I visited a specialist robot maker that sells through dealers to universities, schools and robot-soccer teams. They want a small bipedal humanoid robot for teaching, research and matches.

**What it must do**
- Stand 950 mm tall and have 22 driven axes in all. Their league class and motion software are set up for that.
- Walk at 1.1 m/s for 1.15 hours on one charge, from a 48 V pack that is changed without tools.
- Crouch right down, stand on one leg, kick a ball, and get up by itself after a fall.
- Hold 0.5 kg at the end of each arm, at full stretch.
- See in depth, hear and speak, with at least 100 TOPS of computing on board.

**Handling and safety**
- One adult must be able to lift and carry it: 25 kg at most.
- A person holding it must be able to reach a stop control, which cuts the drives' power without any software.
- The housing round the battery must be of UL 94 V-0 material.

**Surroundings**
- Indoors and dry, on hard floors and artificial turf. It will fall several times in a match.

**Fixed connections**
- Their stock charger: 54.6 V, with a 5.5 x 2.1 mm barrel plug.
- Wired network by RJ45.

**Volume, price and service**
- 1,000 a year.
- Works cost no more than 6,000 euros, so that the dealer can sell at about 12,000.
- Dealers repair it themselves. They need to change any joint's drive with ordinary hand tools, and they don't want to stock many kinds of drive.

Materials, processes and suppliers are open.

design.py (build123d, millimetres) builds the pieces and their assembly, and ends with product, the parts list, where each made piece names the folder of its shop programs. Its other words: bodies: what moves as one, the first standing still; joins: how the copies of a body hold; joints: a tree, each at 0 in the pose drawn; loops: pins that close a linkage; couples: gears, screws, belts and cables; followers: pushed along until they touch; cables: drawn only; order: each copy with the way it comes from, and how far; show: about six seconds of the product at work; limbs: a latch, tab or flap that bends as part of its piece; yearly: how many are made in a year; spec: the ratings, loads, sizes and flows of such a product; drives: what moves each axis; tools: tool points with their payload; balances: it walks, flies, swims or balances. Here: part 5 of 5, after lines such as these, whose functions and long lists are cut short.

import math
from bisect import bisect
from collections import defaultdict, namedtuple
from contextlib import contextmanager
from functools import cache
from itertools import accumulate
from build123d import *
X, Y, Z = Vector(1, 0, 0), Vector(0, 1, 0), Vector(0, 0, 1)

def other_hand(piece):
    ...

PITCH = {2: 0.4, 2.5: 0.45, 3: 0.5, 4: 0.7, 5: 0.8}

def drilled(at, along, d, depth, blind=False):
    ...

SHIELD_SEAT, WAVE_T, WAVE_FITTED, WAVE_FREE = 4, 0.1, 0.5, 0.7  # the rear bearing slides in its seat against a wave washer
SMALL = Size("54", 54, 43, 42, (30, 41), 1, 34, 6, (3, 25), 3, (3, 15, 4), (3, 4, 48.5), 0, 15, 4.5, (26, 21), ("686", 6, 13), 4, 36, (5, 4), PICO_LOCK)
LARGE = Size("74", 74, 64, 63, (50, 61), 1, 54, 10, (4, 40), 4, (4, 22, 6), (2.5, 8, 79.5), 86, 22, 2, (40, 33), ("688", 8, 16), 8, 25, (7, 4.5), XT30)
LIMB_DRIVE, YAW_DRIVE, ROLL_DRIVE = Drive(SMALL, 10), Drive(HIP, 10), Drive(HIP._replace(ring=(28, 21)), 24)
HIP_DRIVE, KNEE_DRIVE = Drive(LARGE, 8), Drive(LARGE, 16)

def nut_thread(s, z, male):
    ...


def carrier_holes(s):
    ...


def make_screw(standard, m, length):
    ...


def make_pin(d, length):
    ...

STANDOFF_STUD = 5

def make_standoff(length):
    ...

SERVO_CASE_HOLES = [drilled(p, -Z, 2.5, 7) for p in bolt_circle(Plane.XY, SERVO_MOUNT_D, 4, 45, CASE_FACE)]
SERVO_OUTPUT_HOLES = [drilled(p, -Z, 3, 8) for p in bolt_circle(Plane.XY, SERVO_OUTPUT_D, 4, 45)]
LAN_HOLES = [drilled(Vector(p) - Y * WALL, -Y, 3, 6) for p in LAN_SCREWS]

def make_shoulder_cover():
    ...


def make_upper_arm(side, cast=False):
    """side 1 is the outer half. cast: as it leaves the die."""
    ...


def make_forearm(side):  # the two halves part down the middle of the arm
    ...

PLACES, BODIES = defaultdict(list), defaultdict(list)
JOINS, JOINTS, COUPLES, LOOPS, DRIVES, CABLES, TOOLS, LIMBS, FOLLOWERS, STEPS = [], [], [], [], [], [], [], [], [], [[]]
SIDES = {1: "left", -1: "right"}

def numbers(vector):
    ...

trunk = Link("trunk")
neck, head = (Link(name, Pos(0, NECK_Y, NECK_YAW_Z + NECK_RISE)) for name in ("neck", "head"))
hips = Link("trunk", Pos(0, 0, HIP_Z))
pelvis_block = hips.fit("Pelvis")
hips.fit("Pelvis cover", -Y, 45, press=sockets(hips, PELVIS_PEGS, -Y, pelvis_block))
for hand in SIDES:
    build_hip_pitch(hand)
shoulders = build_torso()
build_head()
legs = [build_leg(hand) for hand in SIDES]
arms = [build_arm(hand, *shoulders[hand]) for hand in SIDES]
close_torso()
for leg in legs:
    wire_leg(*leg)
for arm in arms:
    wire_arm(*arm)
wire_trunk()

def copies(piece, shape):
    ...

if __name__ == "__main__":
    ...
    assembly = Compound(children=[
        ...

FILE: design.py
        *copies("Shoulder cover right", other_hand(make_shoulder_cover())),  # Shoulder cover right
        *copies("Outer upper arm right", other_hand(make_upper_arm(1))),  # Outer upper arm right
        *copies("Inner upper arm right", other_hand(make_upper_arm(-1))),  # Inner upper arm right
        *copies("Outer forearm right", other_hand(make_forearm(1))),  # Outer forearm right
        *copies("Inner forearm right", other_hand(make_forearm(-1))),  # Inner forearm right
        *copies("Button screw M3x5", make_screw("ISO7380", 3, 5)),  # Button screw M3x5
        *copies("Button screw M3x6", make_screw("ISO7380", 3, 6)),  # Button screw M3x6
        *copies("Button screw M3x8", make_screw("ISO7380", 3, 8)),  # Button screw M3x8
        *copies("Button screw M3x10", make_screw("ISO7380", 3, 10)),  # Button screw M3x10
        *copies("Button screw M4x10", make_screw("ISO7380", 4, 10)),  # Button screw M4x10
        *copies("Button screw M4x16", make_screw("ISO7380", 4, 16)),  # Button screw M4x16
        *copies("Cap screw M2x4", make_screw("ISO4762", 2, 4)),  # Cap screw M2x4
        *copies("Cap screw M2.5x12", make_screw("ISO4762", 2.5, 12)),  # Cap screw M2.5x12
        *copies("Cap screw M3x8", make_screw("ISO4762", 3, 8)),  # Cap screw M3x8
        *copies("Cap screw M3x10", make_screw("ISO4762", 3, 10)),  # Cap screw M3x10
        *copies("Cap screw M3x12", make_screw("ISO4762", 3, 12)),  # Cap screw M3x12
        *copies("Cap screw M3x14", make_screw("ISO4762", 3, 14)),  # Cap screw M3x14
        *copies("Cap screw M3x35", make_screw("ISO4762", 3, 35)),  # Cap screw M3x35
        *copies("Cap screw M4x8", make_screw("ISO4762", 4, 8)),  # Cap screw M4x8
        *copies("Cap screw M4x12", make_screw("ISO4762", 4, 12)),  # Cap screw M4x12
        *copies("Cap screw M4x14", make_screw("ISO4762", 4, 14)),  # Cap screw M4x14
        *copies("Cap screw M5x30", make_screw("ISO4762", 5, 30)),  # Cap screw M5x30
        *copies("Countersunk screw M2.5x8", make_screw("ISO10642", 2.5, 8)),  # Countersunk screw M2.5x8
        *copies("Countersunk screw M2.5x10", make_screw("ISO10642", 2.5, 10)),  # Countersunk screw M2.5x10
        *copies("Countersunk screw M3x6", make_screw("ISO10642", 3, 6)),  # Countersunk screw M3x6
        *copies("Countersunk screw M3x8", make_screw("ISO10642", 3, 8)),  # Countersunk screw M3x8
        *copies("Countersunk screw M3x10", make_screw("ISO10642", 3, 10)),  # Countersunk screw M3x10
        *copies("Countersunk screw M3x12", make_screw("ISO10642", 3, 12)),  # Countersunk screw M3x12
        *copies("Countersunk screw M3x16", make_screw("ISO10642", 3, 16)),  # Countersunk screw M3x16
        *copies("Countersunk screw M4x12", make_screw("ISO10642", 4, 12)),  # Countersunk screw M4x12
        *copies("Countersunk screw M4x16", make_screw("ISO10642", 4, 16)),  # Countersunk screw M4x16
        *copies("Countersunk screw M4x20", make_screw("ISO10642", 4, 20)),  # Countersunk screw M4x20
        *copies("Dowel 3x8", make_pin(3, 8)),  # Dowel 3x8
        *copies("Dowel 4x8", make_pin(4, 8)),  # Dowel 4x8
        *copies("Dowel 5x14", make_pin(5, 14)),  # Dowel 5x14
        *copies("Standoff M3x5", make_standoff(5)),  # Standoff M3x5
        *copies("Standoff M3x6", make_standoff(6)),  # Standoff M3x6
        *copies("Standoff M3x9", make_standoff(9)),  # Standoff M3x9
        *copies("Standoff M3x15", make_standoff(15)),  # Standoff M3x15
        *copies("Tapping screw 2.9x9.5", make_screw("TAPPING", 2.9, 9.5)),  # Tapping screw 2.9x9.5
        *copies("Tapping screw 2.9x13", make_screw("TAPPING", 2.9, 13)),  # Tapping screw 2.9x13
        *copies("Tapping screw 2.9x19", make_screw("TAPPING", 2.9, 19)),  # Tapping screw 2.9x19
        *copies("Tapping screw 2.9x32", make_screw("TAPPING", 2.9, 32)),  # Tapping screw 2.9x32
    ])

# ---------------------------------------------------------------- the product
AL_6061, AL_7075, STAINLESS = "aluminium 6061-T6", "aluminium 7075-T6", "stainless steel 303"
GRAPHITE, CHARCOAL, SILVER, GRAPHITE_PAINT = "#45464d plastic", "#2c2d31 plastic", "#d3d3d8 paint", "#45464d paint"
BLACK, GREY_ANODISED, ORANGE = "#232427 anodised aluminium", "#45464d anodised aluminium", "#d9621a anodised aluminium"
COMPUTER_NAME = "computer module 117 TOPS 12 V 25 W on its carrier with three USB ports, with heat sink and fan 5 V 1 W"
NECK_ACTUATOR = "geared brushless actuator 44 mm 48 V 60 W 36:1, 6 N m peak, with two encoders and CAN driver"
ROD_BEARING_NAME = "spherical plain bearing 4 x 14 x 10, high angle, PTFE lined"


def roller_name(s):
    return f"crossed roller bearing RAU{s.roller[0]}05 {s.roller[0]} x {s.roller[1]} x 5, sealed"


def reducer_name(s):
    return f"planetary reducer {s.gear_d} mm, two stages, {s.ratio}:1"


def motor_name(drive):
    return f"frameless brushless motor {drive.size.stator_d} x {drive.stack} 48 V"


def threads(holes):
    return [{"male": False, "d": h.d, "pitch": PITCH[h.d], "from": numbers(h.at), "to": numbers(h.at + h.along * h.depth)} for h in holes]


def made(material, finish):
    return {"material": material, "finish": finish}


def made_housing(drive):
    return {**made(AL_6061, BLACK), "threads": nut_thread(drive.size, drive.gear_end, False)}


def made_ring_nut(s):
    return {**made(AL_7075, BLACK), "threads": nut_thread(s, 0, True)}


def bought(name, material, finish, grams, tapped_holes=()):
    return {"bought": name, "material": material, "finish": finish, "grams": grams, **({"threads": tapped_holes} if tapped_holes else {})}


def screw(name):
    return {"bought": name, "finish": "blackened steel"}


def wave_washer(s):
    return {**bought(f"wave washer for a {s.ball[2]} mm bearing, {WAVE_T} thick, {WAVE_FREE} free, 10 N at {WAVE_FITTED}", "spring steel", "steel", round(0.0025 * s.ball[2], 3)), "flexible": True}


def standoff(length):
    stud = {"male": True, "d": 3, "pitch": 0.5, "from": [0, 0, 0], "to": [0, 0, -STANDOFF_STUD]}
    return bought(f"hexagon standoff M3 x {length}, male and female", "brass", "brass", 0.3 + 0.15 * length, [stud, *threads([drilled((0, 0, length), -Z, 3, length - 0.5)])])


PIECES = {
    "Pelvis": made(AL_6061, BLACK),
    "Peg socket": bought("rubber peg socket 3.2 x 6.2 x 3", "rubber EPDM", "black rubber", 0.1),
    "Pelvis cover": made("PC-ABS", GRAPHITE),
    "Waist post": made(AL_6061, GREY_ANODISED),
    "Base plate": made(AL_6061, BLACK),
    "Back rail": made(AL_6061, BLACK),
    "Inertial sensor": bought("nine-axis IMU module 5 V", "aluminium", "black paint", 14),
    "Speaker": bought("loudspeaker 4 ohm 3 W", "steel", "black plastic", 25),
    "Inlet fan": bought("fan 30 x 30 x 10, 12 V 1 W", "PBT", "black plastic", 8),
    "Bulkhead": made(AL_6061, BLACK),
    "Battery plug": bought("battery blade connector 60 V 40 A", "PA6", "black plastic", 14),
    "Power board": made("FR4", "green"),
    "Computer": bought(COMPUTER_NAME, "FR4", "#1d3a26 plastic", 110),
    "Heat sink": bought(COMPUTER_NAME, "aluminium", "aluminium", 56),
    "Fan": bought(COMPUTER_NAME, "PBT", "black plastic", 14),
    "Computer plug": bought("moulded cable plug", "PVC", "black plastic", 5),
    "Interface board": made("FR4", "green"),
    "Neck bridge": made(AL_6061, BLACK),
    "Neck actuator case": bought(NECK_ACTUATOR, "aluminium", "black paint", 170, threads(SERVO_CASE_HOLES)),
    "Neck actuator output": bought(NECK_ACTUATOR, "steel", "steel", 35, threads(SERVO_OUTPUT_HOLES)),
    "Housing 4310": made_housing(LIMB_DRIVE),
    "Roller bearing 54 outer ring": bought(roller_name(SMALL), "steel", "steel", 15),
    "Roller bearing 54 inner ring": bought(roller_name(SMALL), "steel", "steel", 10),
    "Reducer case 54": bought(reducer_name(SMALL), "steel", "blackened steel", 48),
    "Reducer carrier 54": bought(reducer_name(SMALL), "steel", "steel", 40, threads(carrier_holes(SMALL))),
    "Reducer sun 54": bought(reducer_name(SMALL), "steel", "steel", 3),
    "Ring nut 54": made_ring_nut(SMALL),
    "Output flange 54": made(AL_7075, "aluminium"),
    "Encoder pin 4310": made("brass C360", "brass"),

    "Stator 4310": bought(motor_name(LIMB_DRIVE), "steel and copper", "copper", 62),
    "Bearing 686 outer ring": {"bought": "BEARING 686"},
    "Bearing 686 inner ring": {"bought": "BEARING 686"},
    "Rotor shaft 4310": made(STAINLESS, "steel"),
    "Magnet ring 4310": bought(motor_name(LIMB_DRIVE), "neodymium", "nickel", 15),
    "Steady bush": bought("plain bush 2 x 4 x 2", "PTFE", "white plastic", 0.04),
    "End shield 54": made(AL_6061, BLACK),
    "Lead grommet": bought("silicone grommet 1.8 x 3.3 x 2", "silicone", "black rubber", 0.015),
    "Cable grommet": bought("slit silicone grommet 4 x 5.3 x 2", "silicone", "black rubber", 0.03),
    "Wave washer 54": wave_washer(SMALL),
    "Rotor encoder magnet 54": bought("encoder ring magnet 6 x 10 x 1.5, eight poles", "neodymium", "nickel", 0.6),
    "Output encoder magnet": bought("encoder magnet 3 x 2, diametral, in a brass cup for a 2 mm shaft", "neodymium", "brass", 0.3),
    "Driver board 54": made("FR4", "green"),
    "Drive socket": bought("Molex Pico-Lock 205338-0006 socket, 6 poles, 150 V, 5.5 A a pole", "PA6", "black plastic", 0.4),
    "Drive cap 54": made(AL_6061, GREY_ANODISED),
    "Drive plug": bought("harness plug for Pico-Lock 2.0, 6 poles, overmoulded", "PA6", "black plastic", 1.5),
    "Cable bush": bought("slit rubber cable bush 4 x 5.3 x 5", "rubber EPDM", "black rubber", 0.1),
    "Side plate left": made(AL_6061, BLACK),
    "Side plate right": made(AL_6061, BLACK),
    "Braking resistor": bought("braking resistor 2.2 ohm 50 W, 1.25 kW for 1 s and 1.5 kW for 0.2 s, in an aluminium housing, with thermal fuse 150 C and leads", "aluminium", "#c9a13b anodised aluminium", 32),
    "Handle anchor left": made(AL_7075, BLACK),
    "Handle anchor right": made(AL_7075, BLACK),
    "Neck block": made(AL_6061, GREY_ANODISED),
    "Bearing 695 outer ring": {"bought": "BEARING 695"},
    "Bearing 695 inner ring": {"bought": "BEARING 695"},
    "Neck fork": made(AL_6061, GREY_ANODISED),
    "Neck cheek": made(AL_6061, GREY_ANODISED),
    "Joint cap": made("PC-ABS", GRAPHITE),
    "Cap ring": {"bought": "ORING 34.5x1.5"},
    "Head bracket": made(AL_6061, BLACK),
    "Microphone array": bought("three-microphone array module, USB 5 V", "FR4", "#1d3a26 plastic", 12),
    "Head front": made("PC-ABS", CHARCOAL),
    "Stereo camera": bought("stereo depth camera module 70 mm base, USB 5 V", "aluminium", "black plastic", 55),
    "Face panel": made("PC", "#34363c plastic"),
    "Head back": made("PC-ABS", CHARCOAL),
    "Ear grille": made("ABS", GRAPHITE),
    "Back shell": made("PC-ABS V0", SILVER),
    "Keypad": made("silicone", "black rubber"),
    "Button board": made("FR4", "green"),
    "Network socket": bought("RJ45 panel socket", "PBT", "black plastic", 8, threads(LAN_HOLES)),
    "Charging socket": {"bought": "JACK 5.5x2.1"},
    "Socket nut": {"bought": "ISO4035 M8x1"},
    "Handle": made("TPU", CHARCOAL),
    "Anchor cap": made(AL_6061, BLACK),
    "Battery": bought("lithium-ion battery pack 48 V 5 Ah 13S with protection board, thermistor and sprung catch, in a UL 94 V-0 case", "PC-ABS V0", "#1b1c1f plastic", 1350),
    "Chest shell": made("PC-ABS V0", SILVER),
    "Collar": made("PC-ABS", CHARCOAL),
    "Indicator lens": made("PC", "#15161a plastic"),
    "Indicator lamp": bought("RGB LED module 5 V 60 mA", "FR4", "white plastic", 1),
    "Housing 6408": made_housing(HIP_DRIVE),
    "Roller bearing 74 outer ring": bought(roller_name(LARGE), "steel", "steel", 25),
    "Roller bearing 74 inner ring": bought(roller_name(LARGE), "steel", "steel", 18),
    "Reducer case 74": bought(reducer_name(LARGE), "steel", "blackened steel", 150),
    "Reducer carrier 74": bought(reducer_name(LARGE), "steel", "steel", 140, threads(carrier_holes(LARGE))),
    "Reducer sun 74": bought(reducer_name(LARGE), "steel", "steel", 7),
    "Ring nut 74": made_ring_nut(LARGE),
    "Output flange 74": made(AL_7075, "aluminium"),
    "Encoder pin 6408": made("brass C360", "brass"),
    "Stator 6408": bought(motor_name(HIP_DRIVE), "steel and copper", "copper", 115),
    "Bearing 688 outer ring": {"bought": "BEARING 688"},
    "Bearing 688 inner ring": {"bought": "BEARING 688"},
    "Rotor shaft 6408": made(STAINLESS, "steel"),
    "Magnet ring 6408": bought(motor_name(HIP_DRIVE), "neodymium", "nickel", 24),
    "End shield 74": made(AL_6061, BLACK),
    "Wave washer 74": wave_washer(LARGE),
    "Rotor encoder magnet 74": bought("encoder ring magnet 8 x 12 x 1.5, eight poles", "neodymium", "nickel", 0.7),
    "Driver board 74": made("FR4", "green"),
    "Large drive socket": bought("Amass XT30PW (2+2)-M socket, two poles of 15 A, 30 A peak, and two for signals", "PA6", "black plastic", 2),
    "Large drive plug": bought("harness plug Amass XT30 (2+2)-F, 15 A, 30 A peak, overmoulded", "PA6", "black plastic", 2.5),
    "Drive cap 74": made(AL_6061, GREY_ANODISED),
    "Cable clamp": made(AL_6061, BLACK),
    "Cable sleeve": bought("slit rubber cable sleeve 5 x 6.8 x 8", "rubber EPDM", "black rubber", 0.2),
    "Arm cable sleeve": bought("slit rubber cable sleeve 4 x 5.9 x 10", "rubber EPDM", "black rubber", 0.2),
    "Cable clip 4": bought("P-clip for a 4 mm cable", "PA6", "black plastic", 0.3),
    "Cable clip 5": bought("P-clip for a 5 mm cable", "PA6", "black plastic", 0.3),
    "Hip bracket left": made(AL_7075, GREY_ANODISED),
    "Hip housing 4324": made_housing(ROLL_DRIVE),
    "Hip housing 4310": made_housing(YAW_DRIVE),
    "Hip output flange 54": made(AL_7075, "aluminium"),
    "Encoder pin 4324": made("brass C360", "brass"),
    "Stator 4324": bought(motor_name(ROLL_DRIVE), "steel and copper", "copper", 127),
    "Rotor shaft 4324": made(STAINLESS, "steel"),
    "Magnet ring 4324": bought(motor_name(ROLL_DRIVE), "neodymium", "nickel", 50),
    "Hip cover left": made("PC-ABS", GRAPHITE),
    "Thigh frame left": made(AL_6061, BLACK),
    "Housing 6416": made_housing(KNEE_DRIVE),
    "Encoder pin 6416": made("brass C360", "brass"),
    "Stator 6416": bought(motor_name(KNEE_DRIVE), "steel and copper", "copper", 205),
    "Rotor shaft 6416": made(STAINLESS, "steel"),
    "Magnet ring 6416": bought(motor_name(KNEE_DRIVE), "neodymium", "nickel", 48),
    "Thigh ring": made(AL_7075, GREY_ANODISED),
    "Outer thigh cover left": made("PC-ABS", GRAPHITE),
    "Inner thigh cover left": made("PC-ABS", GRAPHITE),
    "Shank frame left": made(AL_6061, BLACK),
    "Ankle bush": bought("flanged plain bush 8 x 10 x 5.5, steel backed, PTFE lined", "steel", "steel", 2),
    "Shoe": made("TPU", "#26272a plastic"),
    "Foot plate": made(AL_6061, BLACK),
    "Ankle cross": made("alloy steel 42CrMo4", "blackened steel"),
    "Ankle pin": made("alloy steel 42CrMo4", "steel"),
    "Sole": made("rubber NR", "black rubber"),
    "Heel pin": made("alloy steel 42CrMo4", "blackened steel"),
    "Crank": made(AL_7075, GREY_ANODISED),
    "Long rod": made(AL_7075, ORANGE),
    "Rod bearing outer ring": bought(ROD_BEARING_NAME, "steel", "steel", 3),
    "Rod bearing inner ring": bought(ROD_BEARING_NAME, "steel", "steel", 3),
    "Short rod": made(AL_7075, ORANGE),
    "Outer calf cover left": made("PC-ABS", GRAPHITE),
    "Inner calf cover left": made("PC-ABS", GRAPHITE),
    "Knee cap left": made("PC-ABS", GRAPHITE),
    "Shin guard": made("PC-ABS", GRAPHITE),
    "Hip yoke": made(AL_7075, GREY_ANODISED),
    "Hip cap": made("PC-ABS", GRAPHITE),
    "Hip bracket right": made(AL_7075, GREY_ANODISED),
    "Hip cover right": made("PC-ABS", GRAPHITE),
    "Thigh frame right": made(AL_6061, BLACK),
    "Outer thigh cover right": made("PC-ABS", GRAPHITE),
    "Inner thigh cover right": made("PC-ABS", GRAPHITE),
    "Shank frame right": made(AL_6061, BLACK),
    "Outer calf cover right": made("PC-ABS", GRAPHITE),
    "Inner calf cover right": made("PC-ABS", GRAPHITE),
    "Knee cap right": made("PC-ABS", GRAPHITE),
    "Shoulder bracket left": made(AL_6061, GREY_ANODISED),
    "Shoulder sleeve": made("PC-ABS", GRAPHITE),
    "Shoulder cover left": made("PC-ABS", GRAPHITE),
    "Outer upper arm left": made("aluminium A380", GRAPHITE_PAINT),
    "Inner upper arm left": made("aluminium A380", GRAPHITE_PAINT),
    "Outer forearm left": made("PA6-GF30", GRAPHITE),
    "Inner forearm left": made("PA6-GF30", GRAPHITE),
    "Ball tip": made("rubber EPDM", "#35363b rubber"),
    "Compression limiter": bought("knurled compression limiter M3 x 4, headed", "brass", "brass", 0.5),
    "Shoulder yoke": made(AL_7075, GREY_ANODISED),
    "Shoulder cap": made("PC-ABS", GRAPHITE),
    "Shoulder bracket right": made(AL_6061, GREY_ANODISED),
    "Shoulder cover right": made("PC-ABS", GRAPHITE),
    "Outer upper arm right": made("aluminium A380", GRAPHITE_PAINT),
    "Inner upper arm right": made("aluminium A380", GRAPHITE_PAINT),
    "Outer forearm right": made("PA6-GF30", GRAPHITE),
    "Inner forearm right": made("PA6-GF30", GRAPHITE),
    "Button screw M3x5": screw("ISO7380 M3x5"),
    "Button screw M3x6": screw("ISO7380 M3x6"),
    "Button screw M3x8": screw("ISO7380 M3x8"),
    "Button screw M3x10": screw("ISO7380 M3x10"),
    "Button screw M4x10": screw("ISO7380 M4x10"),
    "Button screw M4x16": screw("ISO7380 M4x16"),
    "Cap screw M2x4": screw("ISO4762 M2x4"),
    "Cap screw M2.5x12": screw("ISO4762 M2.5x12"),
    "Cap screw M3x8": screw("ISO4762 M3x8"),
    "Cap screw M3x10": screw("ISO4762 M3x10"),
    "Cap screw M3x12": screw("ISO4762 M3x12"),
    "Cap screw M3x14": screw("ISO4762 M3x14"),
    "Cap screw M3x35": screw("ISO4762 M3x35"),
    "Cap screw M4x8": screw("ISO4762 M4x8"),
    "Cap screw M4x12": screw("ISO4762 M4x12"),
    "Cap screw M4x14": screw("ISO4762 M4x14"),
    "Cap screw M5x30": screw("ISO4762 M5x30"),
    "Countersunk screw M2.5x8": screw("ISO10642 M2.5x8"),
    "Countersunk screw M2.5x10": screw("ISO10642 M2.5x10"),
    "Countersunk screw M3x6": screw("ISO10642 M3x6"),
    "Countersunk screw M3x8": screw("ISO10642 M3x8"),
    "Countersunk screw M3x10": screw("ISO10642 M3x10"),
    "Countersunk screw M3x12": screw("ISO10642 M3x12"),
    "Countersunk screw M3x16": screw("ISO10642 M3x16"),
    "Countersunk screw M4x12": screw("ISO10642 M4x12"),
    "Countersunk screw M4x16": screw("ISO10642 M4x16"),
    "Countersunk screw M4x20": screw("ISO10642 M4x20"),
    "Dowel 3x8": {"bought": "ISO2338 3x8"},
    "Dowel 4x8": {"bought": "ISO2338 4x8"},
    "Dowel 5x14": {"bought": "ISO2338 5x14"},
    "Standoff M3x5": standoff(5),
    "Standoff M3x6": standoff(6),
    "Standoff M3x9": standoff(9),
    "Standoff M3x15": standoff(15),
    "Tapping screw 2.9x9.5": screw("TAPPING 2.9x9.5"),
    "Tapping screw 2.9x13": screw("TAPPING 2.9x13"),
    "Tapping screw 2.9x19": screw("TAPPING 2.9x19"),
    "Tapping screw 2.9x32": screw("TAPPING 2.9x32"),
}


def stride(forward):
    swing, stance = SIDES[forward], SIDES[-forward]
    return {f"{swing} hip pitch": -38, f"{swing} knee": 45, f"{swing} ankle pitch": -10, f"{stance} hip pitch": 8, f"{stance} knee": 6, f"{stance} ankle pitch": -12,
            f"{swing} shoulder pitch": 28, f"{swing} elbow": 35, f"{stance} shoulder pitch": -35, f"{stance} elbow": 75, "neck yaw": 14 * forward}


AT_REST = {drive["joint"]: 0 for drive in DRIVES}
SHOW = [
    {"move": stride(1), "seconds": 0.7},
    {"move": stride(-1), "seconds": 0.8},
    {"move": {**AT_REST, "neck pitch": 30, "left hip pitch": 25, "left knee": 95, "left ankle pitch": 15, "left hip roll": 10, "left hip yaw": 15, "right hip roll": -3, "right hip yaw": -8, "right ankle roll": 3,
              "left shoulder roll": 45, "right shoulder roll": 45, "left elbow": 40, "right elbow": 40}, "seconds": 1.0},
    {"move": {"left hip pitch": -70, "left knee": 8, "left ankle pitch": 5, "left ankle roll": 12, "left shoulder pitch": 40, "right shoulder pitch": -50, "neck pitch": 10}, "seconds": 0.6},
    {"move": {**AT_REST, "neck yaw": -35, "neck pitch": -12, "left shoulder pitch": -150, "right shoulder pitch": -150, "left shoulder roll": 20, "right shoulder roll": 20,
              "left shoulder yaw": -50, "right shoulder yaw": -50, "left elbow": 45, "right elbow": 45}, "seconds": 1.4},
    {"move": {"neck yaw": 35, "left shoulder yaw": 30, "right shoulder yaw": 30}, "seconds": 0.6},
    {"move": AT_REST, "seconds": 1.2},
]

product = {
    "name": "Humanoid robot",
    "yearly": 1000,
    "pieces": {name: piece if "bought" in piece else {"folder": name.lower().replace(" ", "_"), **piece} for name, piece in PIECES.items()},
    "bodies": dict(BODIES),
    "joins": JOINS,
    "joints": JOINTS,
    "loops": LOOPS,
    "couples": COUPLES,
    "limbs": LIMBS,
    "followers": FOLLOWERS,
    "drives": DRIVES,
    "tools": TOOLS,
    "balances": True,  # no joint has a brake: without power the robot sinks down, so it is switched off lying or held by its handle
    "cables": CABLES,
    "order": STEPS[0],
    "show": SHOW,
    "spec": {"size": [None, None, 950], "grams": 19500, "volts": 48, "watts": 200, "run_hours": 1.15},  # walking at 1.1 m/s; the watts are an estimate from the pack's 240 Wh
}
